**Hand-over note after the visit: soccer robot**

The customer stages robot soccer matches and builds its field equipment in its own workshop. It wants a field player for the Middle Size League that its people can build, knock about and repair. It needs six a year.

What they need:

- **League limits:** 520 x 520 mm in plan with the kicking gear at rest, 800 mm high, 40 kg. The ball is 220 mm across and weighs 0.43 kg. It may enter the robot's outline by at most 73 mm.
- **Driving:** any direction without turning first, 3 m/s, and 2 m/s² on carpet.
- **Ball control:** catch a pass at 5 m/s, and keep the ball while backing away at 1.5 m/s.
- **Shooting:** 8 m/s, either flat or as a lob of at least 25 degrees. Change between the two within 1 s, and be ready for the next shot within 6 s.
- **Sight:** ball and field lines all round. The sighting gear must stay true after 25 g knocks.
- **Handling:** two people carry it. A hand may push the top with 100 N, midway across.
- **Their own units go in:** an industrial computer, 296 x 210 x 41 mm, 2.9 kg; and two 24 V, 3.3 Ah packs, each 156 x 80 x 88 mm without its plug. Both packs together must last a 15-minute half and be changed without tools.
- **Safety:** one stop button takes away drive and shot but leaves the computer running. Nothing restarts by itself. Any stored voltage falls below 60 V within 10 s.
- **Cost:** at most EUR 11,000 a robot for material, bought parts and outside work. They won't pay for tooling.

Matches are indoors and dry, with carpet fluff and frequent collisions. Processes and suppliers are open.

# The design

**What the brief turns into**

- Driving: 40 kg x 2 m/s² = 80 N. In a pure sideways start, one of three wheels gives two thirds of this, 53 N.
- Shooting: 0.5 x 0.43 kg x (8 m/s)² = 14 J in the ball.
- Sight: about 0.71 kg of mirror and plates x 25 g = 174 N, high on the robot.
- Six robots a year and no tooling budget rule out castings and moulds. The frame becomes flat plate, sawn bar and simple turned parts.

**Staying on the carpet**

1. **Three wheels, 120 degrees apart.** A fourth wheel would improve grip, but needs suspension to keep all four down. Its drive adds about 2 kg to an estimated 37 kg. Three wheels always touch, and cost one motor and amplifier less.

2. **Wheels of 125 mm, 211 mm from the centre.** Each has two rows of ten rollers, half a pitch apart. One disc design serves both rows, because turning it over shifts the notches.

3. **Brushed 150 W motors with 12:1 planetary gearheads.** At 580 rpm the rim runs at 3.8 m/s, which is also the speed in the slowest direction. A ball bearing outside each wheel shares the floor load with the gearhead. It floats in its plate, and hub and bearing stand back 2.5 mm, so a small dent does not push on the gearhead.

4. **Weight low.** Solenoid, drive motors and packs stand on a 10 mm base plate. Four acetal glides, 3 mm above the floor, catch a pitch. Beside the front posts, 174 mm ahead of the centre, they would hold only 63 N m against a hand's 79 N m, and the rear wheel alone holds 77 N m. So the front pair touches down at 238 mm, with its toes level with the tyres, and the rear pair at 256 mm, with toes that stand out 5 mm from the rear pad.

**Holding a ball that may enter only 73 mm**

5. **Two driven wheels, not one roller bar.** A bar pulls the ball back but cannot steer it in a turn. Two 56 mm tyres on separate levers can. Springs press them on, and a potentiometer on each hinge reports the ball.

6. **Two free rollers below.** Each is a pair of 50 mm omni wheels with a brake that steadies the ball before a pass. I allow 600 N from a hard pass. At the roller's free edge this puts 600 x 56.5 / 27 = 1.26 kN on the nearer 608 bearing, so the two bearings sit as far apart as their block allows. Each stands about 1.37 kN at rest, so the pass's real force is to be measured.

**One shot, two heights**

7. **Solenoid, not compressed air.** Air needs a tank and refilling. A 4.7 mF capacitor at 350 V holds 288 J, and a 60 W charger fills it in 4.8 s. A mean pull of 300 N over 90 mm gives 27 J. The return spring takes 2 J.

8. **A hanging leg with a movable hinge.** Tilting the solenoid would move the heaviest unit. Instead, a crank of 35 mm radius lifts the hinge by 70 mm. The toe's edge stands 43 mm above the floor for a lob, or 113 mm for a flat shot, against a ball centre at 110 mm. Both heights are dead centres, so a kick cannot turn the crank back.

9. **7075 for the kicker bar.** A lob puts 900 N on the toe, 67 mm below the plunger: 60 N m on a 21 x 10 mm section, or 172 MPa. Against yield, 6061 would leave a factor of 1.6 and 7075 leaves 2.9; in fatigue, about 0.9 and 1.4.

**Seeing over the crowd**

10. **One camera under a convex mirror.** A ring of cameras needs more cables and computing. The mirror hangs at 750 mm on three steel blades, edge-on to the camera. A tripod of 4 mm struts carries the head, and a second camera looks forward.

11. **A separate guard frame.** Hands meet a bar at 786 mm, not the mirror. Its braces help little fore and aft, so I count each upright as a cantilever, with 50 N x 469 mm. A 10 mm rod would give by almost 50 mm at the top, which may leave the braces' flattened ends bent. The rods are therefore 16 mm thick and give by 8 mm. At 58 MPa, and 143 MPa in the bar (100 N x 427 mm / 4), 6061 with its 276 MPa is strong enough.

**Axes: need against supply**

| Axis | Need | Available |
|---|---|---|
| Drive wheel | 53 N x 62.5 mm = 3.3 N m in a start | 1.7 N m lasting, 7 peak |
| Dribbling wheel | 0.09 to 0.14 N m, estimated | 0.18 lasting, 0.63 peak |
| Lift crank | about 11 N (5 N of weight, the rest friction) x 35 mm = 0.39 N m | 0.4 lasting, 1.2 peak |
| Plunger | 14 J in the ball | 25 J after the spring, of which a merely pushed flat ball gets about 9 J |

**Making six a year**

- *Base plate, shelf, deck, discs, arms, struts:* laser-cut aluminium, drilled or tapped where needed. Holes and faces that locate or drive another piece are reamed or milled.
- *Skirts and trays:* laser-cut 5052, folded where needed, with bend radii of 1.5 times the thickness.
- *Brackets, motor blocks, carriage, knuckle, glides:* milled from solid.
- *Posts, hubs, bushes, rollers, guard uprights:* turned. Skirt rails and strut feet are sawn from flat bar.
- *Kicker box, coil former, hand holds, guard joints:* printed PA12, which takes pockets and bores without tools.
- *Solenoid shell, end plates, core:* mild steel, to carry the magnetic flux.
- *Bumpers:* foam with a routed edge.
- *Bought:* motors, amplifiers, bearings, small omni wheels, brakes, fieldbus, cameras, capacitor, charger and switches.

**Cables**

The drive and dribbling motors' cables rise through rubber grommets in the shelf. Camera leads follow the struts. Each lever's motor cable has a slack loop. The high-voltage board and capacitor sit in a vented plastic box, whose lid comes out through the deck once the computer's tray is off.

**Assembly and service**

1. Fit the three drive units, battery trays and bench-built solenoid to the base plate.
2. Add mouth wall, support rollers, glides and posts.
3. Build the shelf with levers, leg, lift and electronics; lower it onto the posts.
4. Fix the wheels' outer bearing plates, then the deck.
5. Strap in the computer; erect tower, guard and shields.
6. Fit skirts and bumpers. Packs enter through side doors held by two thumb screws each.

**Check against the brief**

- *Plan size:* met, about 511 x 500 mm at rest. During a shot the toe swings out and the depth reaches about 530 mm.
- *Height:* met, 797 mm over the guard's screw heads.
- *Mass:* 37 kg estimated; to be weighed.
- *Ball entry:* met, about 60 mm behind the front skirt and 70 mm behind the tyres.
- *Speed:* 3.8 m/s at rated wheel speed; met.
- *Acceleration:* torque suffices; grip on carpet is to be tested.
- *Catching and backing away:* the tyres run at 2.9 m/s; grip and rebound are to be tested. The levers have no damper yet need one: their springs take only 0.2 J of a pass's 5.4 J.
- *Shot speed and lob:* the energy suffices if plunger and leg keep less than 11 J; 8 m/s and an estimated 33 degrees are to be tested. Merely pushed, a flat ball gets only 6.3 m/s, as their 0.84 kg keeps 16 J; a lighter plunger or stronger pull must be worked out.
- *Change of height:* half a turn at 270 degrees/s takes 0.67 s; to be tested, as the motor has almost no lasting torque to spare.
- *Next shot:* 4.8 s from empty at full charger power; to be tested.
- *All-round sight:* the blades, the tower and the guard's uprights, about 4 degrees each, hide narrow strips. Beyond 3 m each blade or upright can hide the ball, so tracking must bridge them; to be tested.
- *25 g knock:* the worst-placed blade bears 108 N x 90 mm, or 65 MPa of S355's 355; its bent feet are still to be calculated, and alignment is to be tested.
- *Hand push:* not met toward a side; to be tested fore and aft. The push is 100 N x 786 mm = 79 N m. Tipped forward onto its glides, the robot's 363 N hold 85 N m. Backward, the glides touch only after almost 5 degrees, when the centre of mass, an estimated 170 mm up, has moved back by 14 mm; 87 N m then stand against 80 N m. Toward a side, the line from a front wheel to a rear glide runs 146 mm from the centre and holds only 53 N m, so a push along the bar can tip the robot onto someone. How to widen that stance within 520 mm has to be worked out before any robot is built; the model doesn't have it. The uprights hold at 58 MPa; whether the braces' flattened ends stay straight is to be tested.
- *Carrying:* met; the hand hold on each side takes 182 N, which bends the deck to about 35 MPa of its 276.
- *Computer and packs:* both fit, in a 300 x 219 mm tray and through 176 x 134 mm hatches; packs change without tools.
- *Running time:* 158 Wh lasts 15.3 minutes even at 620 W; to be tested with aged packs.
- *Stop:* the button is to cut drive and shot, but not the computer, until reset; the relays and dump resistor aren't in the model yet; discharge below 60 V in an estimated 8 s is to be tested.
- *Cost:* not costed; quotes must show before release whether EUR 11,000 holds. Three drives, brushed motors, shared discs and tool-free processes serve it.
- *Weak spots:* the wheels have no seals against fluff; a cleaning interval is to be set. A goalpost or board that reaches the floor can strike the glides' hard toes before the foam, so their screws take the knock; a yielding mount is to be designed and tested.

design.py (build123d, millimetres) builds the pieces and their assembly, and ends with product, the parts list, where each made piece names the folder of its shop programs. Its other words: bodies: what moves as one, the first standing still; joins: how the copies of a body hold; joints: a tree, each at 0 in the pose drawn; stops: copies that meet at the end of a range; loops: pins that close a linkage; followers: pushed along until they touch; rolls: how it runs on the floor; springs: their two ends; cables: drawn only; order: each copy with the way it comes from, and how far; show: about six seconds of the product at work; along: threaded on before the wire is fixed; yearly: how many are made in a year; spec: the ratings, loads, sizes and flows of such a product; drives: what moves each axis; tools: tool points with their payload. Part 1 of 4:

FILE: design.py
"""Three-wheeled soccer robot for the Middle Size League.

The front looks toward -y, and the wheel axes cross above the origin. Along a wheel's axis, n counts outward and t
across; along a side, m counts outward and s toward the rear. Right is +x, as seen from the front; of each pair, that copy comes first.
"""
from math import acos, atan2, cos, degrees, radians, sin, sqrt, tan

from build123d import *


# ---------------------------------------------------------------- sizes
PITCH = {2.5: 0.45, 3: 0.5, 4: 0.7, 5: 0.8, 6: 1.0}  # ISO coarse threads
CLEAR = {3: 3.4, 4: 4.5, 5: 5.5, 6: 6.6}  # ISO 273 medium
K_FACTOR = 0.43
PRESS = SLIP = 0.02  # how much smaller or larger than its pin a reamed hole is
BUSH_OVER = 0.03  # sintered bushes are r7 outside, and close to H7 inside when they are pressed into an H7 seat

# Frame
BASE_Z, BASE_T = 23, 10
SHELF_Z, SHELF_T = 191, 4
DECK_Z, DECK_T = 288, 5
BASE_TOP, SHELF_TOP, DECK_TOP = BASE_Z + BASE_T, SHELF_Z + SHELF_T, DECK_Z + DECK_T
WHEEL_ANGLES, SIDE_ANGLE = (-30, 210, 90), 30
FRONT, CORNER, SIDE = 230, 243, 186  # from the centre to the outer faces of the skirts
DECK_CORNER, DECK_SIDE, DECK_END = 246, 196, 48
POST_D, FRONT_POST, SIDE_POST_M, SIDE_POST_S = 16, (146, -196), 174, 100
CORNER_SPACERS, REAR_SPACER_S = ((216.5, -72), (210, 32)), 124
SKIRT_RAIL, RAIL_SCREW_S, SERVICE_X, SERVICE_Y = (-40, 110), (-15, 85), 102, (-70, 166)
RIB_T, RIB_W, RIB_Z = 10, 16, 224
RIB_FRONT_X, RIB_TOP_HOLES, RIB_MID_HOLES, RIB_FLANK_Y, RIB_SCREW_T = 131, (-92, -42), (-107, -67, -42), -110, -80
BEAM, BEAM_L, BEAM_HOLES = 15, 230, (-90, 0, 90)
GLIDE_W, GLIDE_H, GLIDE_EDGE, GLIDE_SEAT, GLIDE_HOLES = 28, 20, 2, 7, ((0, -6), (0, 6))
FRONT_GLIDE_XY, FRONT_TOE, REAR_GLIDE_XY, REAR_TOE = (131, -212), 28, (68, 212), 46  # the toes are measured from the screws
GROMMET_HOLE, GROMMET_BORE = 26, 21
SHELF_WAYS = ((118, 112), (-118, 112), (-56, 196), (-8, -20), (170, -84), (-170, -84))
DECK_WAYS = (*SHELF_WAYS[-2:], (0, 192))

# Skirts and bumpers
SKIRT_T, SKIRT_Z, SKIRT_R = 2, 22, 3
GUARD_TOP, GUARD_END, GUARD_TAB = 146, 72, -18
PANEL_END, RETURN_ANGLE, RETURN_L = 33, 38, 88
MOUTH_X, MOUTH_WIDE, MOUTH_LIP = 98, 138, 43
HIGH_SCREW_Z, HIGH_SCREW_T, LOW_SCREW_T, NOSE_SCREW_T = 136, (11, 58), 40, -100
SIDE_END, SIDE_STEP, SIDE_SCREWS, SIDE_TOP_SCREWS, REAR_END = 172, -110, (-130, 130), (-30, 100), 73
SIDE_WINDOW, REAR_WINDOW, WINDOW_H = (137, 153, 50), (0, 161, 126), 32  # middle and width
HOLD_W, HOLD_DEPTH, HOLD_H, HOLD_WALL, HOLD_BAR, HOLD_SCREW = 110, 50, 53, 3, (24, 18), (-15.5, 36)
HATCH_S, HATCH_TOP, DOOR_LAP, DOOR_TOP, DOOR_PIN_S, DOOR_PIN_L, THUMB_AT = 88, 168, 8, 188, 60, 5, (50, 178)
PAD_T, PAD_Z, PAD_TOP, PAD_EDGE, PAD_CORNER = 10, 26, 125, 4, 6
CORNER_PAD, SIDE_PAD, REAR_PAD, HIGH_PAD = (-114, 62), 160, 66, (-112, -20, 129, 196)
BEAD_W, BEAD_H, BEAD_Z, STRIP_Z = 18, 7, (47, 70), (210, 256)
STRIP_L, CORNER_BEAD_L, SIDE_BEAD_L = 110, 166, 304

# Drive units
WHEEL_D, WHEEL_N = 125, 211
AXLE_Z = WHEEL_D / 2
ROLLERS, ROLLER_D, ROLLER_L, ROW_GAP = 10, 17, 19, 17.5
ROLLER_R = (WHEEL_D - ROLLER_D) / 2
STAGGER = 90 / ROLLERS
PIN_D, PIN_L, ROLLER_BUSH, ROLLER_FLANGE = 3, 28, (6, 10), (9, 1.5)  # flanged bushes, ISO 2795
NOTCH_W, NOTCH_R, NOTCH_FLOOR = ROLLER_L + 2 * ROLLER_FLANGE[1] + 0.3, 1.5, ROLLER_R - ROLLER_D / 2 - 0.7
DISC_D, DISC_T, COVER_T, SPIGOT_D = 119, 6, 2, 30
FLANGE_T = ROW_GAP - 2 * DISC_T + PIN_D
WHEEL_BOLTS, WHEEL_BOLT_R = 5, 30
GEAR_N, GEAR_PILOT, GEAR_BOLT_R, GEAR_SHAFT, MOTOR_L = WHEEL_N - 32, 28, 17.5, 12, 144  # 42 mm planetary gearhead
HUB_N, SHAFT_END_N, MOTOR_SOCKET, ENCODER_SOCKET = GEAR_N + 4.5, GEAR_N + 29.5, -118, -135
HUB_L, KEY_W, KEYWAY = SHAFT_END_N + 0.5 - HUB_N, 4, 7.8  # DIN 6885
BLOCK_W, BLOCK_T, BLOCK_TOP, BLOCK_SCREW_T, BLOCK_DOWEL_T, DOWEL_D = 60, 12, 27, 22, 9, 6
DOWEL_SEAT = DOWEL_D - PRESS
OUTER_N, OUTER_T, OUTER_W, OUTER_SCREW_T, WHEEL_SLOT = 233, 8, 142, 63.5, 57
WHEEL_BEARING, HUB_CLEAR, OUTER_SEAT, HUB_WASHER = (25, 37, 7), 2.5, 3.8, 5  # 6805
BEARING_N = OUTER_N + OUTER_T - HUB_CLEAR - WHEEL_BEARING[2]
SEAT_END, SEAT_R, NECK_W, NECK_SCREW_T, STAY, STAY_L, STAY_SCREW_T = 76, 3, 40, 10, 16, 60, 22

# Ball handling
DRIBBLER_AT, DRIBBLER_RISE, DRIBBLER_TOE = (48, -210, 207), 40, 18
TYRE_D, TYRE_W, RIM_D, DISH_Z, SET_Z, SPOKE_HOLES = 56, 26, 44, 4, -6, (5, 11, 7)
HOLDER_W, HOLDER_FRONT, HOLDER_BACK, HOLDER_WALL = 40, -16, -42, 5
DRIBBLER_GEAR_D, DRIBBLER_BOLT_R, DRIBBLER_L = 32, 13, 111  # 32 mm planetary gearhead
TIE_Z, TIE_W = (-63, -80), 2
LEVER_L, LEVER_REST, LEVER_SWING, LEVER_PLAN = 70, 22.5, 22.5, 45
LEVER_HOLD = 9  # with the ball against the support rollers
ARM_T, ARM_H, ARM_SCREW_Y, ARM_SCREW_Z, HORN_R = 8, 13, 12.5, -32, 41
HINGE_D, EAR_T, EAR_GAP, EAR_FRONT, BRACKET_BACK = 6, 8, 14, 11, -58
BRACKET_W, BRACKET_SCREWS, BLOCK_D, HINGE_BUSH, HINGE_FLANGE = 2 * EAR_T + EAR_GAP, (-34, -50), 16, (10, 10), (14, 2)
POT_GAP, POT_T, POT_ARM, BOBBIN = 2, 10, -24, 8
HINGE_SHAFT = HINGE_D - 0.04
ANCHOR_U, ANCHOR_LEG, ANCHOR_T, EYE_D = -62, 40, 4, 10
LIMITER_ROD, LIMITER_WASHER, LEVER_BUFFER_T, HUB_R, HORN_END = 40, 8, 12, 10, 6.5
SPRING_D, SPRING_WIRE, SPRING_COILS, SPRING_FREE = 8.9, 0.7, 18, 80
SUPPORT_AT, SUPPORT_TOE, SUPPORT_D, SUPPORT_W = (73, -184, 49), 30, 50, 11
SUPPORT_E, SUPPORT_T, SUPPORT_BLOCK_W, SUPPORT_LIP, SUPPORT_SCREW = 13, 36, 36, 2, (13, 11)
SUPPORT_BEARING, BRAKE_HOLES, BRAKE_L = (8, 22, 7), ((-14.5, 0), (14.5, 0)), 22  # 608
KNURL_D, JOURNAL_D, BRAKE_SEAT_D, JOURNAL_LEAD, JOURNAL_END = 8.1, 8.005, 5.98, 0.3, SUPPORT_E + SUPPORT_T  # the journal is k5

# Kicker
BAR_W, BAR_T, BAR_Y, BAR_Z, BAR_TOP, BAR_SCREWS = 21, 10, -148, 16, 250, (187, 237)
TOE_L, TOE_TOP, TOE_R, TOE_RELIEF = 20, 48, 5, 10
KICK_Y, KICK_Z, KICK_PIN, KICK_SWING, KNUCKLE_W, LEG_BUSH_L = -129, 206.5, 8, 37, 50, 12
LEG_BUFFER, BUFFER_SUNK, HEEL_REACH = (62, 12, 10), 2, 26
BUFFER_SEAT = (LEG_BUFFER[0] + 0.4, LEG_BUFFER[1] + 0.4)
LIFT, GUIDE_D, GUIDE_X, GUIDE_Y, CARRIAGE_H, CARRIAGE_D, GUIDE_BUSH_L = 70, 10, 48, -108, 21, 20, 20
CRANK_Z, CRANK_Y, CRANK_T, CRANK_PIN, LIFT_SHAFT = KICK_Z + LIFT / 2, -96, 8, 6, 4
CRANK_SLOT_X, CRANK_SLOT_W, CRANK_SLOT_DEPTH, GUIDE_BUSH, LEG_BUSH = (-1, LIFT / 2 + 1), CRANK_PIN + 0.06, 7, 12, 12
CRANK_D, CRANK_HUB, CRANK_SET_Z = 84, 15, -11.5
LIFT_W, LIFT_T, LIFT_WALL, LIFT_Y, LIFT_SCREW_X, LIFT_FACE, LIFT_MOTOR_L = 46, 17.5, 3, -87, 15, 8.5, 64
WALL_Y, WALL_T, WALL_TOP, WALL_X, WALL_SCREW_X, WALL_SCREW_Z = -128, 6, 143, 120, 44, (70, 77, 102, 122, 129)
COIL_Z, COIL_L, END_T, SHELL_D, SHELL_WALL, FORMER_BORE = 110, 130, 10, 75, 3, 29
COIL_Y, COIL_BACK = WALL_Y + END_T, WALL_Y + END_T + COIL_L
TIE_HOLES, LEAD_HOLE, FOOT_X, TAIL_X, TAIL_D = ((-43, 0), (43, 0), (0, -43)), (0, 29), 22, 31, 10
LEAD_NOTCH = 13
STROKE, OVERRUN, CORE_D, CORE_L, RAM_D, RAM_L, TIP_Y = 90, 16, 25, 154, 20, 123, -120
CUSHION_D, CUSHION_L, STOP_T, BUFFER_T, TAIL_T = 45, 45, 6, 20, 8
STOP_Y = TIP_Y + RAM_L + CORE_L
TAIL_L = STOP_Y + STOP_T + BUFFER_T - COIL_BACK - END_T
RETURN_D, RETURN_WIRE, RETURN_COILS, RETURN_FREE = 30.5, 1.8, 13, 160

# Supply and electronics
BATTERY, BATTERY_M, BATTERY_PLUG, TRAY_T, TRAY_H, TRAY_STOP_H, TRAY_SCREW_S = (156, 80, 88), 136, 26, 2, 36, 12, 50
BOX_Y, BOX, BOX_WALL, BOX_SCREWS = 87, (196, 150, 83), 3, ((-70, 2), (74, 2))
CAP_D, CAP_L, CAP_AT, LID_SCREWS, BOSS_H = 76, 146, (-84, 32, 44), ((-91, -6), (91, -6)), 8
KICKER_BOARD, KICKER_BOARD_AT, CHARGER, CHARGER_AT = (116, 60), (-35.5, -41), (62, 48, 28), (56, -42)
POWER_BOARD, POWER_BOARD_AT, BOARD_T, BOARD_INSET, STANDOFF = (130, 96), (89, -38), 1.6, 4.5, 7
DRIVE_AMP, SMALL_AMP, SHUNT, FIELDBUS, FIELDBUS_AT, CONVERTER = (72, 46, 30), (55, 36, 16), (94, 41, 35), (104, 100, 68), (-96, -40), (18, 90, 61)
SWITCH_Z, RESET_T, RESET_D, LAMP_D, BOX_WAYS, BOX_WAY_Z, LAMP_WAY = 256, 35, 12, 10, (-16, 52), 62, (84, 72)
POWER_PLUGS = {"right battery": (47, 40), "left battery": (47, 20), "right drive": (50, -34), "rear drive": (39, -34), "shunt": (28, -34), "left drive": (17, -34),
               "right dribbler": (3, -34), "charger": (-5, -34), "left dribbler": (-13, -34), "lift": (-27, -40),
               "main switch": (-56, 23), "computer": (-57, 9), "fieldbus": (-57, 0), "stop button": (-57, -11), "reset button": (-57, -21)}
PACK_FUSES = [(27, POWER_PLUGS[f"{side} battery"][1]) for side in ("right", "left")]
KICKER_PLUGS, CAP_LEADS, PLUG_H = {"capacitor": (41, 4), "charger": (41, -12), "coil": (20, -3), "lamp": (43, 17), "trigger": (-52, -6)}, 8.8, 16

# Computer
COMPUTER, COMPUTER_Y, MOUNT_H, MOUNT_AT = (296, 210, 41), 10, 8, (125, 85)
CRADLE_W, CRADLE_L, CRADLE_T, CRADLE_H, CRADLE_SCREW = 300, 222, 1.5, 33, (138, 60)
TRAY_STOP_W, CRADLE_STOP_H = 100, 18
POWER_PLUG_Y, DATA_PLUG_Y = -65, (-70, -25, 20, 65)
STRAP_X, STRAP_W, STRAP_T, STRAP_Z, STRAP_TOP = 77, 25, 1.5, 316, 358

# Tower, vision head and guard
STRUT_W, STRUT_T, STRUT_LEAN, STRUT_N, STRUT_Z, STRUT_L = 50, 4, 32, 245, 300, 298
STRUT_HOLE_T, STRUT_LOW, STRUT_HIGH, STOP_HOLE, STOP_AT = 10, 16, 284, 22.5, 108  # IEC 60947-5-1, 22 mm
STRUT_FOOT_N, STRUT_FOOT_H, FOOT_SCREW = 220, 30, (230, 18)
SHIELD_T, SHIELD_R, TAPE_T, SHIELD_Z, SHIELD_FOLD, WING_Z = 1.5, 3, 1.5, (440, 526), (44, 28), (450, 529)
HEAD_Z, HEAD_T, HEAD_R, HEAD_BEND, HEAD_WAY = 551, 3, 74, 4.5, 30
VISION_Z, VISION_T, VISION_D, VISION_SCREW_R, VISION_ANGLES = 566, 5, 140, 58, (30, 150, 270)
CAMERA_Z, CAMERA_T, CAMERA_PLATE_D, STUD_R, CAMERA, CAMERA_HOLES = 598, 4, 86, 38, (46, 46, 20), ((-17, -17), (17, 17))
PILLAR_R, PILLAR_W, PILLAR_T, PILLAR_BEND, PILLAR_FOOT, PILLAR_HOLE = 59, 15, 4, 7.5, 23, (3.5, 17)
MIRROR_Z, MIRROR_D, MIRROR_H, MIRROR_PLATE_D, MIRROR_PLATE_T, TOP_D, TOP_T = 750, 88, 26, 138, 6, 198, 3
FRONT_CAMERA_AT, FRONT_CAMERA_HOLES, CAMERA_EAR = (0, -40), (-16, 16), 2
GUARD_X, GUARD_Y, GUARD_Z, GUARD_D, UPRIGHT_D, GUARD_BOLT = 213.5, -10, 786, 10, 16, 33
GUARD_FOOT_H, GUARD_FLOOR, GUARD_GAP, CLAMP_Z, CLAMP_HALF, CLAMP_ARM, CLAMP_TAB = 24, 10, 7, 622, 11, 21, 6
BRACE_D, BRACE_WALL, BRACE_FLAT, BRACE_END, BRACE_VENT, BRACE_LOW, LUG = 8, 1, 20, 7, 2, (66, 538), 12


# ---------------------------------------------------------------- places
def turned(angle, x, y):
    return x * cos(radians(angle)) - y * sin(radians(angle)), x * sin(radians(angle)) + y * cos(radians(angle))


def meet(angle_a, a, angle_b, b):
    """Where two lines in plan cross; each is given by the angle of its normal and its distance from the centre."""
    p, q = radians(angle_a), radians(angle_b)
    return (a * sin(q) - b * sin(p)) / sin(q - p), (b * cos(p) - a * cos(q)) / sin(q - p)


def place(origin, z_dir, x_dir=None):
    return Location(Plane(origin, x_dir=x_dir, z_dir=z_dir))


def upright(angle, distance=0, z=0):
    """A face that looks outward at this angle: X runs across it, Y up and Z outward."""
    return Rot(0, 0, angle) * place((distance, 0, z), (1, 0, 0), (0, 1, 0))


def other_side(spot):
    plane, flip = Plane(spot), lambda v: (-v.X, v.Y, v.Z)
    return place(flip(plane.origin), flip(plane.z_dir), flip(plane.x_dir))


def pair(*spots):
    """The places at +x, then their images at -x, for pieces that are symmetric about their own XZ plane."""
    return [*spots, *map(other_side, spots)]


def plate_pair(thickness, *spots):
    """The same for flat pieces, which are turned over."""
    return [*spots, *(other_side(s) * Pos(0, 0, thickness) * OVER for s in spots)]


def on(frames, points, z=0, turn=Rot(0, 0, 0)):
    """Places at these points in each frame."""
    return [f * Pos(x, y, z) * turn for f in (frames if isinstance(frames, list) else [frames]) for x, y in points]


def circle_of(count, radius, start=0):
    return [turned(start + 360 * k / count, radius, 0) for k in range(count)]


def corners_of(x, y):
    return [(i * x, j * y) for i in (-1, 1) for j in (-1, 1)]


def seen_from(frame, spots, depth=0):
    """Screw places in a piece's own frame, carried down through what lies between head and piece."""
    return [frame.inverse() * s * Pos(0, 0, -depth) for s in spots]


def plan(spots):
    return [(s.position.X, s.position.Y) for s in spots]


HERE, OVER = Location(), Rot(180, 0, 0)
BASE, SHELF, DECK = Pos(0, 0, BASE_Z), Pos(0, 0, SHELF_Z), Pos(0, 0, DECK_Z)
RIGHT, REAR = WHEEL_ANGLES[0], WHEEL_ANGLES[2]
WHEEL_WAYS = [Rot(0, 0, a) for a in WHEEL_ANGLES]
FRONT_FACE, CORNER_FACE, SIDE_FACE, REAR_FACE = upright(-90, FRONT), upright(RIGHT, CORNER), upright(SIDE_ANGLE, SIDE), upright(REAR, CORNER)
FLANK_ANGLE = RIGHT + RETURN_ANGLE  # the corner panel's rear flange
FLANK, FLANK_FOLD = turned(-RETURN_ANGLE, CORNER, PANEL_END)
FLANK_FACE = upright(FLANK_ANGLE, FLANK)
EDGE_Z = BASE_Z + BASE_T / 2

# Frame
SIDE_POSTS = pair(*[Rot(0, 0, SIDE_ANGLE) * Pos(SIDE_POST_M, s, 0) for s in (-SIDE_POST_S, SIDE_POST_S)])
FRONT_POSTS = pair(Pos(*FRONT_POST, 0))
POST_XY = plan(FRONT_POSTS + SIDE_POSTS)
SPACER_XY = plan(pair(*on(WHEEL_WAYS[0], CORNER_SPACERS), Rot(0, 0, SIDE_ANGLE) * Pos(SIDE_POST_M, REAR_SPACER_S, 0)))
POST_SCREWS = on(HERE, POST_XY, BASE_Z, OVER)
TOP_RIB_Z = DECK_Z - RIB_T
RIB_SCREW = turned(RIGHT, CORNER - SKIRT_T - RIB_W / 2, RIB_SCREW_T)
RAIL_AT, RAIL_SCREW_XY = Rot(0, 0, SIDE_ANGLE) * Pos(SIDE - SKIRT_T - RIB_W / 2, 0, TOP_RIB_Z), [(0, s) for s in RAIL_SCREW_S]
EDGE_SCREWS = pair(Pos(*RIB_SCREW, DECK_TOP), *on(RAIL_AT, RAIL_SCREW_XY, RIB_T + DECK_T))
BEAM_AT = Pos(0, SKIRT_T - FRONT + BEAM / 2, DECK_Z - BEAM)
BEAM_SCREWS = on(BEAM_AT, [(x, 0) for x in BEAM_HOLES], BEAM + DECK_T)
FRONT_GLIDES, REAR_GLIDES = pair(Pos(*FRONT_GLIDE_XY, BASE_Z) * Rot(0, 0, -90)), pair(Pos(*REAR_GLIDE_XY, BASE_Z) * Rot(0, 0, 90))  # X points to the toe
GLIDE_SCREWS = on(FRONT_GLIDES + REAR_GLIDES, GLIDE_HOLES, -GLIDE_SEAT, OVER)

# Skirts
RIB_ROW, TOP_ROW = RIB_Z + RIB_T / 2, TOP_RIB_Z + RIB_T / 2
CHEEK_HOLES = [(RIB_FRONT_X, z) for z in (EDGE_Z, RIB_ROW, TOP_ROW)]
CORNER_HOLES = [(t, RIB_ROW) for t in RIB_MID_HOLES] + [(t, TOP_ROW) for t in RIB_TOP_HOLES]
GUARD_HOLES = [(NOSE_SCREW_T, EDGE_Z), (LOW_SCREW_T, EDGE_Z), (-HIGH_SCREW_T[0], HIGH_SCREW_Z), (HIGH_SCREW_T[1], HIGH_SCREW_Z)]
SIDE_HOLES = [(s, EDGE_Z) for s in SIDE_SCREWS] + [(s, TOP_ROW) for s in SIDE_TOP_SCREWS]
REAR_HOLES = [(i * t, z) for t, z in ((LOW_SCREW_T, EDGE_Z), (HIGH_SCREW_T[1], HIGH_SCREW_Z), (LOW_SCREW_T, TOP_ROW)) for i in (-1, 1)]
MID_RIB_SCREWS = pair(*on(FRONT_FACE, CHEEK_HOLES[1:2]), *on(CORNER_FACE, CORNER_HOLES[:3]), FLANK_FACE * Pos(RIB_FLANK_Y, RIB_ROW, 0))
PANEL_SCREWS = pair(*on(FRONT_FACE, CHEEK_HOLES[::2]), *on(CORNER_FACE, CORNER_HOLES[3:]))
BUMPER_SCREWS, SIDE_SCREWS_AT, REAR_SCREWS = pair(*on(CORNER_FACE, GUARD_HOLES, SKIRT_T)), pair(*on(SIDE_FACE, SIDE_HOLES)), on(REAR_FACE, REAR_HOLES)
DOOR_PIN_HOLES, THUMB_HOLES = [(i * DOOR_PIN_S, EDGE_Z) for i in (-1, 1)], [(i * THUMB_AT[0], THUMB_AT[1]) for i in (-1, 1)]
DOOR_PINS = pair(*on(SIDE_FACE, DOOR_PIN_HOLES, DOOR_PIN_L - SKIRT_T))
HOLD_KINK, HOLD_XY = (SIDE_ANGLE - FLANK_ANGLE) / 2, meet(FLANK_ANGLE, FLANK, SIDE_ANGLE, SIDE)  # abreast of the centre of mass
HOLDS = pair(Pos(*HOLD_XY, DECK_Z) * Rot(0, 0, FLANK_ANGLE + HOLD_KINK))
HOLD_HOLES, HOLD_Z, HOLD_NOTCH = [(HOLD_SCREW[0], i * HOLD_SCREW[1]) for i in (-1, 1)], DECK_Z - HOLD_H - 0.5, HOLD_W / 2 / cos(radians(HOLD_KINK)) + 1
STRIP_T = CORNER_PAD[0] + STRIP_L / 2

# Drive units
AXLES = [upright(a, 0, AXLE_Z) for a in WHEEL_ANGLES]
WHEELS = [a * Pos(0, 0, WHEEL_N) * Rot(0, 0, STAGGER) for a in AXLES]
DISCS = [w * side * Pos(0, 0, FLANGE_T / 2) for w in WHEELS for side in (HERE, OVER)]
ROLLER_ANGLES = [STAGGER + 360 * k / ROLLERS for k in range(ROLLERS)]
ROLLERS_AT = [d * Rot(0, 0, a) * Pos(ROLLER_R, 0, DISC_T - PIN_D / 2) * Rot(90, 0, 0) for d in DISCS for a in ROLLER_ANGLES]
WHEEL_HOLES, GEAR_HOLES = circle_of(WHEEL_BOLTS, WHEEL_BOLT_R), circle_of(4, GEAR_BOLT_R, 45)
WHEEL_HALF = FLANGE_T / 2 + DISC_T + COVER_T
BLOCK_SCREWS = on(WHEEL_WAYS, [(GEAR_N + BLOCK_T / 2, i * BLOCK_SCREW_T) for i in (-1, 1)], BASE_Z, OVER)
BLOCK_DOWELS = on(WHEEL_WAYS, [(GEAR_N + BLOCK_T / 2, i * BLOCK_DOWEL_T) for i in (-1, 1)], BASE_Z)  # short, so that a unit lifts off under the plunger
GEAR_SEAT = BLOCK_T - 4.5
STAY_Z = SHELF_Z - STAY / 2
OUTER_HOLES = [(i * t, z - AXLE_Z) for t, z in ((OUTER_SCREW_T, EDGE_Z), (NECK_SCREW_T, STAY_Z)) for i in (-1, 1)]
OUTER_SCREWS = on(AXLES, OUTER_HOLES, OUTER_N + OUTER_SEAT)
STAYS, STAY_HOLES = on(WHEEL_WAYS, [(OUTER_N - STAY / 2, 0)], STAY_Z), [(0, i * STAY_SCREW_T) for i in (-1, 1)]
STAY_SCREWS = on(STAYS, STAY_HOLES, STAY / 2 + SHELF_T)

# Ball handling. In a hinge's frame X points toward the ball, Y up, and Z inward along the hinge.
WHEEL_AXIS = Vector(-cos(radians(DRIBBLER_RISE)) * cos(radians(DRIBBLER_TOE)), -cos(radians(DRIBBLER_RISE)) * sin(radians(DRIBBLER_TOE)), sin(radians(DRIBBLER_RISE)))
TO_BALL = Vector(-cos(radians(LEVER_PLAN)), -sin(radians(LEVER_PLAN)), 0)
INWARD = TO_BALL.cross(Vector(0, 0, 1))
SKEW = WHEEL_AXIS.dot(INWARD)  # sine of the angle by which the motor leaves the lever's plane
DRIBBLER = place(DRIBBLER_AT, WHEEL_AXIS, WHEEL_AXIS * SKEW - INWARD)
HINGE_AT = Vector(DRIBBLER_AT) - (TO_BALL * cos(radians(LEVER_REST)) + Vector(0, 0, sin(radians(LEVER_REST)))) * LEVER_L
HINGE = place(HINGE_AT + INWARD * (ARM_H + ARM_T / 2), INWARD, TO_BALL)
DRIBBLERS = pair(DRIBBLER)
DRIBBLER_HOLES = circle_of(4, DRIBBLER_BOLT_R, 45)
holder_side = lambda z: (SKEW * z - ARM_H) / sqrt(1 - SKEW**2)
ARM_SCREW_PLACES = [place((DRIBBLER * Pos(holder_side(ARM_SCREW_Z), i * ARM_SCREW_Y, ARM_SCREW_Z)).position + INWARD * ARM_T, INWARD, TO_BALL) for i in (-1, 1)]
HORN = turned(90 - LEVER_SWING / 2, HORN_R, 0)
ALONG_BACK = Rot(0, -90, 0)
EYE_OFF, EYE_HEAD = ARM_T / 2 + EYE_D / 2, 8
LIMITER = HINGE * Pos(*HORN, -EYE_OFF) * ALONG_BACK  # Z runs back along the limiter, X along its pivot
LIMITER_L = HORN[0] - ANCHOR_U
LIMITER_END = LIMITER_L + ANCHOR_T + LIMITER_WASHER
BRACKET_TOP = SHELF_Z - HINGE_AT.Z
ANCHOR_TOP = BRACKET_TOP + SHELF_T + ANCHOR_T
LEVER_BUFFER = HINGE * Pos(0, ANCHOR_TOP, 0) * Rot(-90, 0, 0)
BRACKET_SCREWS_AT = pair(*on(LEVER_BUFFER, [(u, 0) for u in BRACKET_SCREWS]))
ANCHOR = HINGE * Pos(ANCHOR_U - ANCHOR_T, BRACKET_TOP + SHELF_T, 0)
HINGE_FLAT = HINGE * Rot(0, 0, 90)  # the flats of its shaft look down
POT = HINGE * Pos(0, 0, BRACKET_W / 2)
HINGE_BUSHES = [HINGE * side * Pos(0, 0, ARM_T / 2 + 0.1) for side in (HERE, OVER)]
SUPPORT = Pos(*SUPPORT_AT) * upright(-SUPPORT_TOE)
SUPPORTS = [SUPPORT, other_side(SUPPORT) * Rot(0, 0, 180)]
SUPPORT_FEET = [Pos(t, BASE_TOP - SUPPORT_AT[2], SUPPORT_T / 2 + e) * Rot(90, 0, 0) for t, e in corners_of(*SUPPORT_SCREW)]
SUPPORT_SCREWS = [s * Pos(0, -BASE_T, SUPPORT_E) * foot for s in SUPPORTS for foot in SUPPORT_FEET]
BRAKES = on(SUPPORTS, [(0, 0)], SUPPORT_E + SUPPORT_T)

# Kicker. Along the coil, Z points to the rear and Y down; on its plates, Z points forward and Y up.
along_coil = lambda y: Pos(0, y, COIL_Z) * Rot(-90, 0, 0)
across_coil = lambda y: Pos(0, y, COIL_Z) * Rot(90, 0, 0)
FRONT_END, REAR_END_AT, WALL = across_coil(COIL_Y), across_coil(COIL_BACK + END_T), across_coil(WALL_Y)
WALL_HOLES = [(i * WALL_SCREW_X, z - COIL_Z) for i in (-1, 1) for z in WALL_SCREW_Z]
TAIL_HOLES = [(-TAIL_X, 0), (TAIL_X, 0)]
COIL_SCREWS = on(HERE, [(i * FOOT_X, y + END_T / 2) for y in (WALL_Y, COIL_BACK) for i in (-1, 1)], BASE_Z, OVER)
COIL_DOWEL = Pos(0, COIL_BACK + END_T / 2, BASE_Z + 1)
LEG = place((0, KICK_Y, KICK_Z), (1, 0, 0), (0, 1, 0))  # X to the rear, Y up, Z along the hinge
BAR_FRONT = BAR_Y - KICK_Y
TOE_AT = (0, BAR_Y - TOE_L + 1, TOE_TOP - TOE_R)
LEG_SHAFT_L, BUFFER_Z = KNUCKLE_W + 2 * LEG_BUSH_L, CARRIAGE_H / 2 - BUFFER_SUNK
BAR_SCREWS_AT = [Pos(0, BAR_Y, z) * Rot(90, 0, 0) for z in BAR_SCREWS]
GUIDE_XY = [(GUIDE_X, GUIDE_Y), (-GUIDE_X, GUIDE_Y)]
CARRIAGE = Pos(0, GUIDE_Y, KICK_Z)
CRANK = Pos(0, CRANK_Y + CRANK_T, CRANK_Z) * Rot(90, 0, 0)
LIFT_MOTOR = Pos(0, LIFT_Y + LIFT_T, CRANK_Z) * Rot(90, 0, 0)
LIFT_SCREWS = on(HERE, [(i * LIFT_SCREW_X, LIFT_Y + LIFT_T / 2) for i in (-1, 1)], SHELF_Z, OVER)
CRANK_BEARING = LIFT_MOTOR * Pos(0, 0, LIFT_T - WHEEL_BEARING[2])
LIFT_HOLES = [(-LIFT_FACE, 0), (LIFT_FACE, 0)]

# Supply and electronics
TRAYS = [Rot(0, 0, a) * Pos(BATTERY_M, 0, BASE_TOP) * Rot(0, 0, -90) for a in (SIDE_ANGLE, 180 - SIDE_ANGLE)]
TRAY_HOLES = [(i * TRAY_SCREW_S, -BATTERY[1] / 2 - 4) for i in (-1, 1)]
BOX_AT = Pos(0, BOX_Y, SHELF_TOP)
board_holes = lambda size: corners_of(size[0] / 2 - BOARD_INSET, size[1] / 2 - BOARD_INSET)
end_holes = lambda size: [(i * (size[0] / 2 - 4), 0) for i in (-1, 1)]
KICKER_PCB, CHARGER_ON = BOX_AT * Pos(*KICKER_BOARD_AT, BOX_WALL + BOSS_H), BOX_AT * Pos(*CHARGER_AT, BOX_WALL + BOSS_H)
POWER_PCB = Pos(*POWER_BOARD_AT, SHELF_TOP + STANDOFF)
DRIVE_AMPS = [*pair(Pos(126, 52, SHELF_TOP) * Rot(0, 0, 90)), Pos(0, 196, SHELF_TOP)]
SMALL_AMPS = pair(Pos(175, -36, SHELF_TOP) * Rot(0, 0, 90))
SHUNT_AT = Pos(152, -4, SHELF_Z) * Rot(0, 0, -90) * OVER
RAIL = Pos(*FIELDBUS_AT, SHELF_TOP)
CONVERTER_AT = RAIL * Pos((FIELDBUS[0] + CONVERTER[0]) / 2 + 0.5, 0, 0)
RESET_AT, LAMP_AT = on(REAR_FACE, [(RESET_T, SWITCH_Z), (-RESET_T, SWITCH_Z)])
AMP_FLANGE = 3
AMP_SCREWS = on(DRIVE_AMPS, end_holes(DRIVE_AMP), AMP_FLANGE) + on(SMALL_AMPS, end_holes(SMALL_AMP), AMP_FLANGE)
SHUNT_SCREWS = on(SHUNT_AT, end_holes(SHUNT), AMP_FLANGE)
RAIL_HOLES = [(-40, 0), (40, 0)]
CRADLE = Pos(0, COMPUTER_Y, DECK_TOP)
COMPUTER_AT = CRADLE * Pos(0, 0, CRADLE_T + MOUNT_H)

# Tower. In a strut's frame X runs across it, Y up along it and Z outward; its outer face lies at z = STRUT_T.
STRUTS = [upright(a, STRUT_N, STRUT_Z) * Rot(-STRUT_LEAN, 0, 0) * Pos(0, 0, -STRUT_T) for a in WHEEL_ANGLES]
strut_n = lambda z, off=0: STRUT_N - (z - STRUT_Z) * tan(radians(STRUT_LEAN)) + off / cos(radians(STRUT_LEAN))
strut_holes = lambda y: [(-STRUT_HOLE_T, y), (STRUT_HOLE_T, y)]
STRUT_FEET = [w * Pos(0, 0, DECK_TOP) for w in WHEEL_WAYS]
FOOT_HOLES = [(FOOT_SCREW[0], i * FOOT_SCREW[1]) for i in (-1, 1)]
HEAD, VISION, CAMERA_PLATE = Pos(0, 0, HEAD_Z + HEAD_T) * OVER, Pos(0, 0, VISION_Z), Pos(0, 0, CAMERA_Z)
VISION_TOP = VISION_Z + VISION_T
VISION_HOLES, STUD_HOLES = [turned(a, VISION_SCREW_R, 0) for a in VISION_ANGLES], [turned(a, STUD_R, 0) for a in VISION_ANGLES]
PILLAR_HOLES = [turned(a, PILLAR_R + i * PILLAR_HOLE[0], PILLAR_HOLE[1] - PILLAR_T / 2) for a in WHEEL_ANGLES for i in (-1, 1)]
GUARD = Pos(GUARD_X, GUARD_Y, 0) * Rot(90, 0, 0)  # X outward, Y up, Z forward
BRACE_Y = GUARD_Y - CLAMP_TAB / 2 - BRACE_WALL
BRACE_FROM, BRACE_TO = Vector(BRACE_LOW[0], BRACE_Y, BRACE_LOW[1]), Vector(GUARD_X - CLAMP_ARM, BRACE_Y, CLAMP_Z)
BRACE_L = (BRACE_TO - BRACE_FROM).length
BRACE = place(BRACE_FROM, (0, -1, 0), BRACE_TO - BRACE_FROM)
LUGS = [Pos(i * BRACE_LOW[0], BRACE_Y + BRACE_WALL + LUG / 2, HEAD_Z) for i in (1, -1)]
UPRIGHT_Z = DECK_TOP + GUARD_FLOOR
GUARD_XY = [(GUARD_X, GUARD_Y), (-GUARD_X, GUARD_Y)]
GUARD_CORNERS, GUARD_CLAMPS = plate_pair(0, GUARD * Pos(0, GUARD_Z, 0)), plate_pair(0, GUARD * Pos(0, CLAMP_Z, 0))
FRONT_CAMERA = Pos(*FRONT_CAMERA_AT, HEAD_Z)
CAMERA_SCREWS = on(FRONT_CAMERA, [(x, 0) for x in FRONT_CAMERA_HOLES], -CAMERA_EAR, OVER)
on_strut = lambda angle, z, t: Vector(*turned(angle, strut_n(z, TAPE_T + SHIELD_T), t), z)
FRONT_SHIELD = [on_strut(RIGHT, z, t) for z, t in ((SHIELD_Z[0], -SHIELD_FOLD[0]), (SHIELD_Z[1], -SHIELD_FOLD[1]), (WING_Z[1], STRUT_W / 2), (WING_Z[0], STRUT_W / 2))]
REAR_FOLD = [on_strut(REAR, z, -SHIELD_FOLD[1]) for z in SHIELD_Z]
REAR_SHIELD = REAR_FOLD + [(p := on_strut(RIGHT, z, SHIELD_FOLD[1])) + (fold_end - p).normalized() * 12 for z, fold_end in zip(SHIELD_Z, REAR_FOLD)][::-1]


def shield_place(corners):
    low, high = (Vector(0, p.Y, p.Z) for p in corners[:2])
    across = Vector(1 if low.Y > 0 else -1, 0, 0)
    return place(low, across.cross(high - low), across)


# ---------------------------------------------------------------- features
UP, DOWN = (Align.CENTER, Align.CENTER, Align.MIN), (Align.CENTER, Align.CENTER, Align.MAX)


def polygon(corners):
    """A face through corners (x, y), or (x, y, radius) where one is rounded."""
    if sum(a[0] * b[1] - b[0] * a[1] for a, b in zip(corners, [*corners[1:], corners[0]])) < 0:
        corners = corners[::-1]
    face = Face(Wire.make_polygon([(c[0], c[1], 0) for c in corners]))
    for x, y, radius in (c for c in corners if len(c) == 3):
        face = face.fillet_2d(radius, [face.vertices().sort_by_distance((x, y, 0))[0]])
    return face


def symmetric(half):
    """The corners of an outline, from those of its half at +x."""
    return [*half, *((-c[0], *c[1:]) for c in reversed(half) if c[0])]


def around(*circles):
    """The face inside a taut band round circles (x, y, radius), anticlockwise; it passes inside one of negative radius."""
    runs = []
    for a, b in zip(circles, [*circles[1:], circles[0]]):
        way = degrees(atan2(b[1] - a[1], b[0] - a[0]) - acos((a[2] - b[2]) / sqrt((b[0] - a[0]) ** 2 + (b[1] - a[1]) ** 2)))
        runs.append([Vector(c[0], c[1]) + Vector(*turned(way, c[2], 0)) for c in (a, b)])
    edges = []
    for (p, q), (r, _) in zip(runs, [*runs[1:], runs[0]]):
        edges += [Edge.make_line(p, q), Edge.make_tangent_arc(q, q - p, r)]
    return Face(Wire(edges))


def spin(corners, mode=Mode.ADD):
    """Revolves a section of corners (radius, z) about Z."""
    revolve(Plane.XZ * polygon(corners), Axis.Z, mode=mode)


def disc(d, z0, z1, points=((0, 0),), mode=Mode.ADD):
    with Locations(*on(HERE, points, z0)):
        Cylinder(d / 2, z1 - z0, align=UP, mode=mode)


def block(x0, x1, y0, y1, z0, z1, mode=Mode.ADD):
    with Locations((x0, y0, z0)):
        Box(x1 - x0, y1 - y0, z1 - z0, align=Align.MIN, mode=mode)


def holes(spots, d, depth, sink=0):
    """Plain holes along -Z of each place; sink is the diameter of a 90 degree countersink."""
    with Locations(*spots):
        Cylinder(d / 2, depth, align=DOWN, mode=Mode.SUBTRACT)
        if sink:
            Cone(d / 2, sink / 2, (sink - d) / 2, align=DOWN, mode=Mode.SUBTRACT)


def drilled(spots, d, depth):
    """Blind holes that end in the drill's point."""
    holes(spots, d, depth)
    with Locations(*[s * Pos(0, 0, -depth) for s in spots]):
        Cone(0, d / 2, d / 2 / tan(radians(59)), align=DOWN, mode=Mode.SUBTRACT)


def tapped(spots, d, depth):
    """Blind threads, with two pitches of core hole below them."""
    holes(spots, d, depth)
    drilled(spots, round(d - PITCH[d], 1), depth + 2 * PITCH[d])


def dowel_sockets(spots, depth, beyond=0):
    holes(spots, DOWEL_D + SLIP, depth, sink=DOWEL_D + 0.8)
    drilled(spots, DOWEL_D - 0.2, depth + beyond)


def countersunk(spots, d, depth):
    holes(spots, CLEAR[d], depth, sink=2.24 * d)  # ISO 10642


def allowance(angle, thickness, radius):
    return radians(angle) * (radius + K_FACTOR * thickness)


def deduction(angle, thickness, radius):
    """How much shorter the blank is than its two legs, measured outside to their corner."""
    return 2 * (radius + thickness) * tan(radians(angle / 2)) - allowance(angle, thickness, radius)


def fold(blank, thickness, radius, base, bends):
    """Folds a blank upward. base: a point that stays flat; a bend is (from, to, angle), with its flange on the right."""
    flat, zones = blank.face(), []
    for a, b, angle in bends:
        along, width = Vector(b) - Vector(a), allowance(angle, thickness, radius)
        out = Vector(along.Y, -along.X).normalized()
        zones.append((place(Vector(a) - out * width / 2, (0, 0, 1), out), width, along.length, angle))
    facets = (flat - [z * polygon([(0, -0.01), (w, -0.01), (w, n + 0.01), (0, n + 0.01)]) for z, w, n, _ in zones]).faces()
    extrude(facets.sort_by_distance(base)[0], thickness, dir=(0, 0, 1))
    for zone, width, length, angle in zones:
        plane = Plane(zone)
        axis = Axis(plane.origin + Vector(0, 0, thickness + radius), -plane.y_dir)
        revolve(zone * Face(Wire.make_polygon([(0, 0, 0), (0, length, 0), (0, length, thickness), (0, 0, thickness)])), axis, angle)
        leg = facets.sort_by_distance((zone * Pos(width + 0.1, length / 2, 0)).position)[0]
        add(Solid.extrude(leg, (0, 0, thickness)).translate(-plane.x_dir * width).rotate(axis, angle))


def punch(points, d):
    with Locations(*points):
        Circle(d / 2, mode=Mode.SUBTRACT)


def tube(d, bore, length):
    with BuildPart() as part:
        disc(d, 0, length)
        disc(bore, 0, length, mode=Mode.SUBTRACT)
    return part.part


def flanged_bush(bore, size, flange):
    """Its flange's running face lies at z = 0."""
    with BuildPart() as part:
        disc(size[0], 0, size[1])
        disc(flange[0], 0, flange[1])
        disc(bore, 0, size[1], mode=Mode.SUBTRACT)
    return part.part


# ---------------------------------------------------------------- frame
def base_outline(stock=0):
    """stock: what the laser leaves on the seats of the bearing plates."""
    inner, edge, seat_n = CORNER - SKIRT_T, SIDE - SKIRT_T, OUTER_N + stock
    slot_n, end_t = WHEEL_N - 19, (edge - seat_n * cos(radians(60))) / sin(radians(60))
    slot = [(seat_n, -WHEEL_SLOT), (slot_n, -WHEEL_SLOT, 5), (slot_n, WHEEL_SLOT, 5), (seat_n, WHEEL_SLOT)]
    at = lambda angle, corners: [(*turned(angle, *c[:2]), *c[2:]) for c in corners]
    seat = lambda across: Vector(SUPPORT_AT[:2]) + Vector(turned(-SUPPORT_TOE, SUPPORT_E, across))
    half = [(0, WALL_Y), (seat(24).X, WALL_Y, 5), (seat(24).X, seat(24).Y, 5), (seat(-19).X, seat(-19).Y), (MOUTH_X, -220), (MOUTH_X, SKIRT_T - FRONT),
            (*meet(-90, FRONT - SKIRT_T, RIGHT, inner), 4),
            *at(RIGHT, [(inner, -SEAT_END), (seat_n, -SEAT_END, SEAT_R), *slot, (seat_n, end_t)]), *at(REAR, [(seat_n, -end_t), *slot[:2]])]
    return polygon(symmetric(half)[1:])


def make_base_plate():
    with BuildPart() as part:
        extrude(base_outline(), BASE_T)
        countersunk(seen_from(BASE, POST_SCREWS), 6, BASE_T)
        holes(on(HERE, plan(BLOCK_SCREWS + COIL_SCREWS), BASE_T), CLEAR[5], BASE_T)
        holes(on(HERE, plan(SUPPORT_SCREWS), BASE_T), CLEAR[4], BASE_T)
        holes(on(HERE, plan([*BLOCK_DOWELS, COIL_DOWEL]), BASE_T), DOWEL_SEAT, BASE_T)
        holes(on(HERE, plan(on(TRAYS, TRAY_HOLES) + GLIDE_SCREWS), BASE_T), 4, BASE_T)
        tapped(seen_from(BASE, on(AXLES, OUTER_HOLES[:2], OUTER_N)), 4, 13.5)
        tapped(seen_from(BASE, pair(*on(FRONT_FACE, CHEEK_HOLES[:1]), *on(CORNER_FACE, GUARD_HOLES[:1]), *on(SIDE_FACE, SIDE_HOLES[:2] + DOOR_PIN_HOLES)), SKIRT_T), 4, 9.5)
    return part.part


def make_shelf():
    inner, edge = CORNER - 5, SIDE - 5
    behind_hinge = lambda h: (HINGE * Pos(-16, 0, h)).position
    half = [(behind_hinge(33).X, behind_hinge(33).Y, 5), (behind_hinge(-59).X, behind_hinge(-59).Y, 5), (behind_hinge(-59).X, -207, 3), (*meet(-90, 207, RIGHT, inner), 5),
            (*meet(RIGHT, inner, FLANK_ANGLE, FLANK - 5), 5), (*meet(FLANK_ANGLE, FLANK - 5, SIDE_ANGLE, edge + 2), 5), (*meet(SIDE_ANGLE, edge + 2, REAR, inner), 5)]
    with BuildPart() as part:
        with BuildSketch():
            add(polygon(symmetric(half)))
            punch(POST_XY + SPACER_XY, CLEAR[6])
            punch(SHELF_WAYS, GROMMET_HOLE)
            punch(plan(BRACKET_SCREWS_AT + LIFT_SCREWS + STAY_SCREWS) + GUIDE_XY, CLEAR[5])
            punch(plan(on(BOX_AT, BOX_SCREWS) + on(RAIL, RAIL_HOLES)), 4)
            punch(plan(AMP_SCREWS + SHUNT_SCREWS + on(POWER_PCB, board_holes(POWER_BOARD))), 3)
        extrude(amount=SHELF_T)
    return part.part


def make_deck():
    tip = turned(RIGHT, DECK_CORNER, DECK_END)
    half = [(*meet(-90, FRONT, RIGHT, DECK_CORNER), 5), (*tip, 2), (*meet(0, GUARD_X + 11, SIDE_ANGLE, DECK_SIDE), 10), (*meet(SIDE_ANGLE, DECK_SIDE, REAR, DECK_CORNER), 8)]
    with BuildPart() as part:
        with BuildSketch():
            add(polygon(symmetric(half)))
            with Locations((0, KICK_Y + 5)):  # the raised leg swings here
                RectangleRounded(LEG_BUFFER[0] + 4, 58, 3, mode=Mode.SUBTRACT)
            with Locations((0, sum(SERVICE_Y) / 2)):  # under the computer's tray; the kicker box's lid comes out through it
                RectangleRounded(2 * SERVICE_X, SERVICE_Y[1] - SERVICE_Y[0], 8, mode=Mode.SUBTRACT)
            punch(SPACER_XY, CLEAR[6])
            punch(DECK_WAYS, GROMMET_HOLE)
            punch(GUIDE_XY, CLEAR[5])
            punch(plan(BEAM_SCREWS + EDGE_SCREWS + on(STRUT_FEET, FOOT_HOLES) + on(HOLDS, HOLD_HOLES)), CLEAR[4])
            punch(plan(on(CRADLE, corners_of(*CRADLE_SCREW))), 4)
        extrude(amount=DECK_T)
        countersunk(on(HERE, GUARD_XY, 0, OVER), 5, DECK_T)
    return part.part


def column(length):
    with BuildPart() as part:
        disc(POST_D, 0, length)
        chamfer(part.edges().filter_by(GeomType.CIRCLE), 0.5)
        tapped([OVER, Pos(0, 0, length)], 6, 20)
    return part.part


def make_post():
    return column(SHELF_Z - BASE_TOP)


def make_long_spacer():
    return column(DECK_Z - SHELF_TOP)


def make_corner_rib():
    """Stiffens both folds of a corner panel. The upper one hangs under the deck; the lower one backs onto two spacers in a knock."""
    def edge(inset, radius):
        front, corner, flank = FRONT - inset, CORNER - inset, FLANK - inset
        return [(RIB_FRONT_X - 9, -front, 2), (*meet(-90, front, RIGHT, corner), radius), (*meet(RIGHT, corner, FLANK_ANGLE, flank), radius), (*turned(FLANK_ANGLE, flank, RIB_FLANK_Y + 10), 2)]

    with BuildPart() as part:
        with BuildSketch():
            add(polygon(edge(SKIRT_T, 4) + edge(SKIRT_T + RIB_W, 5)[::-1]))
            punch(plan(on(WHEEL_WAYS[0], FOOT_HOLES)), CLEAR[4])
            punch([RIB_SCREW], 4)
        extrude(amount=RIB_T)
        faces = [(FRONT_FACE, [RIB_FRONT_X]), (CORNER_FACE, sorted({*RIB_TOP_HOLES, *RIB_MID_HOLES})), (FLANK_FACE, [RIB_FLANK_Y])]
        tapped([face * Pos(t, RIB_T / 2, -SKIRT_T) for face, row in faces for t in row], 4, 9.5)
    return part.part


def make_skirt_rail():
    with BuildPart() as part:
        block(-RIB_W / 2, RIB_W / 2, *SKIRT_RAIL, 0, RIB_T)
        holes(on(HERE, RAIL_SCREW_XY, RIB_T), 4, RIB_T)
        holes([Pos(RIB_W / 2, s, RIB_T / 2) * Rot(0, 90, 0) for s in SIDE_TOP_SCREWS], 4, RIB_W)
    return part.part


def make_hand_hold():
    """A pocket for one hand. The fingers hook behind its bar, which lifts straight against the deck."""
    half, (bar, high), back, floor = HOLD_W / 2, HOLD_BAR, HOLD_WALL - HOLD_DEPTH, HOLD_WALL - HOLD_H
    end = -half * tan(radians(HOLD_KINK))
    with BuildPart() as part:
        extrude(polygon([(0, 0, 20), (end, half, 2), (-HOLD_DEPTH, half, 4), (-HOLD_DEPTH, -half, 4), (end, -half, 2)]), -HOLD_H)
        room = [(1, floor), (back, floor, 6), (back, -HOLD_WALL, 6), (-bar, -HOLD_WALL, 3), (-bar, -high, 8), (1, -high)]
        extrude(Plane.XZ * polygon(room), half - HOLD_WALL, both=True, mode=Mode.SUBTRACT)
        holes(on(HERE, HOLD_HOLES), 5, 10)  # for heat-set inserts
    return part.part


def make_front_beam():
    with BuildPart() as part:
        Box(BEAM_L, BEAM, BEAM, align=UP)
        holes(on(HERE, [(x, 0) for x in BEAM_HOLES], BEAM), 4, BEAM)
    return part.part


def make_rear_rail():
    inner = CORNER - SKIRT_T
    with BuildPart() as part:
        block(inner - RIB_W, inner, -LOW_SCREW_T - 8, LOW_SCREW_T + 8, 0, RIB_T)
        holes(on(HERE, FOOT_HOLES, RIB_T), CLEAR[4], RIB_T)
        holes([Pos(inner, i * LOW_SCREW_T, RIB_T / 2) * Rot(0, 90, 0) for i in (-1, 1)], 4, RIB_W)
    return part.part


def glide(toe):
    """Catches the robot when it pitches. Only its raised foot meets the base plate; the rest passes 1 mm under the skirts."""
    half, heel = GLIDE_W / 2, -7.5
    with BuildPart() as part:
        extrude(Pos(0, 0, -GLIDE_H) * polygon([(heel, -half, 3), (toe, -half, 3), (toe, half, 3), (heel, half, 3)]), GLIDE_H - 2)
        fillet(part.faces().sort_by(Axis.Z)[0].edges(), GLIDE_EDGE)
        block(-6, 14, -10, 10, -5, 0)
        holes(on(HERE, GLIDE_HOLES), CLEAR[4], GLIDE_H)
        holes(on(HERE, GLIDE_HOLES, -GLIDE_H, OVER), 8, GLIDE_H - GLIDE_SEAT)
    return part.part


def make_front_glide():
    return glide(FRONT_TOE)


def make_rear_glide():
    return glide(REAR_TOE)

# ---------------------------------------------------------------- skirts and bumpers
def blank_corner_panel():
    """Seen from inside: X runs forward along the corner face, Y is the height."""
    fold_x, fold_y = meet(-90, FRONT, RIGHT, CORNER)
    crease, less, back_less = -turned(-RIGHT, fold_x, fold_y)[1], deduction(60, SKIRT_T, SKIRT_R), deduction(RETURN_ANGLE, SKIRT_T, SKIRT_R)
    cheek = lambda x, z: (crease + fold_x - x - less, z)
    flank = lambda y, z: (back_less - PANEL_END - y + FLANK_FOLD, z)
    end, notch, relief = FLANK_FOLD + RETURN_L, turned(-FLANK_ANGLE, *HOLD_XY)[1] - HOLD_NOTCH, GUARD_TOP + 4
    with BuildSketch() as blank:
        with BuildLine():
            Polyline(cheek(MOUTH_X - 3, MOUTH_LIP), cheek(MOUTH_X - 3, SKIRT_Z), (-GUARD_END, SKIRT_Z), (-GUARD_END, GUARD_TOP), (4 - PANEL_END, GUARD_TOP))
            RadiusArc((4 - PANEL_END, GUARD_TOP), (4 - PANEL_END, relief), -2)
            Polyline((4 - PANEL_END, relief), flank(end, relief), flank(end, HOLD_Z), flank(notch, HOLD_Z), flank(notch, DECK_Z), cheek(MOUTH_X, DECK_Z), cheek(MOUTH_X, 195))
            ThreePointArc(cheek(MOUTH_X, 195), cheek(127, 158), cheek(MOUTH_WIDE, 92))
            ThreePointArc(cheek(MOUTH_WIDE, 92), cheek(126, 56), cheek(MOUTH_X - 3, MOUTH_LIP))
        make_face()
        punch([cheek(*p) for p in CHEEK_HOLES] + [(-t, z) for t, z in CORNER_HOLES + GUARD_HOLES] + [flank(RIB_FLANK_Y, RIB_ROW)], CLEAR[4])
    front_x, back_x = crease - less / 2, -PANEL_END + back_less / 2
    return blank.sketch, SKIRT_T, SKIRT_R, (50, 100), [((front_x, SKIRT_Z), (front_x, DECK_Z), 60), ((back_x, DECK_Z), (back_x, relief), RETURN_ANGLE)]


def make_right_corner_panel():
    with BuildPart() as part:
        fold(*blank_corner_panel())
    return part.part


def make_left_corner_panel():
    with BuildPart() as part:
        add(make_right_corner_panel())
        mirror(about=Plane.YZ, mode=Mode.REPLACE)
    return part.part


def make_bumper_plate():
    front = CORNER_PAD[0] - 2
    with BuildPart() as part:
        with BuildSketch():
            add(polygon([(front, SKIRT_Z, 2), (GUARD_END, SKIRT_Z, 2), (GUARD_END, GUARD_TOP, 2), (GUARD_TAB, GUARD_TOP, 2), (GUARD_TAB, PAD_TOP + 1, 2), (front, PAD_TOP + 1, 2)]))
            punch(GUARD_HOLES, CLEAR[4])
        extrude(amount=SKIRT_T)
    return part.part


def air_window(x, y, width):
    with Locations((x, y)):
        RectangleRounded(width, WINDOW_H, 10, mode=Mode.SUBTRACT)


def make_side_skirt():
    notch = turned(-SIDE_ANGLE, *HOLD_XY)[1] + HOLD_NOTCH
    with BuildPart() as part:
        with BuildSketch():
            add(polygon([(-SIDE_END, SKIRT_Z, 2), (SIDE_END, SKIRT_Z, 2), (SIDE_END, DECK_Z, 2), (notch, DECK_Z, 2), (notch, HOLD_Z), (SIDE_STEP, HOLD_Z, 2),
                         (SIDE_STEP, GUARD_TOP, 3), (-SIDE_END, GUARD_TOP, 2)]))
            add(polygon(symmetric([(HATCH_S, BASE_TOP + 1, 2), (HATCH_S, HATCH_TOP, 8)])), mode=Mode.SUBTRACT)  # the battery's hatch
            punch(SIDE_HOLES, CLEAR[4])
            punch(DOOR_PIN_HOLES, CLEAR[5])
            punch(THUMB_HOLES, 6.4)  # for self-clinching nuts M5
            air_window(*SIDE_WINDOW)
            with Locations((sum(SKIRT_RAIL) / 2, 240)), GridLocations(16, 0, 9, 1):  # vents
                SlotOverall(50, 6, rotation=90, mode=Mode.SUBTRACT)
        extrude(amount=SKIRT_T)
    return part.part


def make_battery_door():
    """Carries the side bumper. Its slots drop onto two shoulder screws, and two thumb screws hold its top."""
    wide, narrow, step = SIDE_PAD + 2, HATCH_S + DOOR_LAP, PAD_TOP + 2
    with BuildPart() as part:
        with BuildSketch():
            add(polygon(symmetric([(wide, SKIRT_Z, 2), (wide, step, 3), (narrow, step, 5), (narrow, DOOR_TOP, 8)])))
            punch(THUMB_HOLES, CLEAR[6])
            for spots, width in ((DOOR_PIN_HOLES, CLEAR[5]), (SIDE_HOLES[:2], 9)):
                with Locations(*[(s, SKIRT_Z) for s, _ in spots]):
                    SlotCenterToCenter(2 * (EDGE_Z - SKIRT_Z), width, rotation=90, mode=Mode.SUBTRACT)
        extrude(amount=SKIRT_T)
    return part.part


def make_thumb_screw():
    """DIN 464, M5 x 10; its knurl is left out"""
    with BuildPart() as part:
        spin([(0, -10), (1.9, -10), (2.5, -9.4), (2.5, 0), (5, 0), (5, 7.5, 1), (10, 7.5, 0.5), (10, 11.5, 0.5), (0, 11.5)])
    return part.part


def make_rear_panel():
    with BuildPart() as part:
        with BuildSketch():
            add(polygon(symmetric([(REAR_END, SKIRT_Z, 2), (REAR_END, DECK_Z, 2)])))
            punch(REAR_HOLES, CLEAR[4])
            air_window(*REAR_WINDOW)
            punch([(RESET_T, SWITCH_Z)], RESET_D + 0.2)
            punch([(-RESET_T, SWITCH_Z)], LAMP_D + 0.2)
            with Locations((0, SWITCH_Z)):  # 19 x 13 rocker switch
                Rectangle(19.2, 12.9, mode=Mode.SUBTRACT)
        extrude(amount=SKIRT_T)
    return part.part


def pad(x0, x1, y0, y1, screws=(), thickness=PAD_T):
    """A foam pad with rounded edges, notched from below for the heads of these screws."""
    with BuildPart() as part:
        extrude(polygon([(x, y, PAD_CORNER) for x, y in ((x0, y0), (x1, y0), (x1, y1), (x0, y1))]), thickness)
        fillet(part.faces().sort_by(Axis.Z)[-1].edges(), PAD_EDGE)
        if screws:
            disc(11, 0, thickness, [(x, EDGE_Z) for x in screws], Mode.SUBTRACT)
    return part.part


def make_right_corner_pad():
    return pad(*CORNER_PAD, PAD_Z, PAD_TOP, (NOSE_SCREW_T, LOW_SCREW_T))


def make_left_corner_pad():
    with BuildPart() as part:
        add(make_right_corner_pad())
        mirror(about=Plane.YZ, mode=Mode.REPLACE)
    return part.part


def make_side_pad():
    return pad(-SIDE_PAD, SIDE_PAD, PAD_Z, PAD_TOP, (*SIDE_SCREWS, -DOOR_PIN_S, DOOR_PIN_S))


def make_rear_pad():
    return pad(-REAR_PAD, REAR_PAD, PAD_Z, PAD_TOP, (-LOW_SCREW_T, LOW_SCREW_T))


def make_high_pad():
    w, h = (HIGH_PAD[1] - HIGH_PAD[0]) / 2, (HIGH_PAD[3] - HIGH_PAD[2]) / 2
    return pad(-w, w, -h, h, thickness=PAD_T + SKIRT_T)


def bead(length):
    """A length of half-round foam strip."""
    with BuildPart() as part:
        with BuildSketch(Plane.YZ):
            with BuildLine():
                ThreePointArc((-BEAD_W / 2, 0), (0, BEAD_H), (BEAD_W / 2, 0))
                Line((BEAD_W / 2, 0), (-BEAD_W / 2, 0))
            make_face()
        extrude(amount=length / 2, both=True)
    return part.part


def make_short_strip():
    return bead(STRIP_L)


def make_corner_strip():
    return bead(CORNER_BEAD_L)


def make_side_strip():
    return bead(SIDE_BEAD_L)
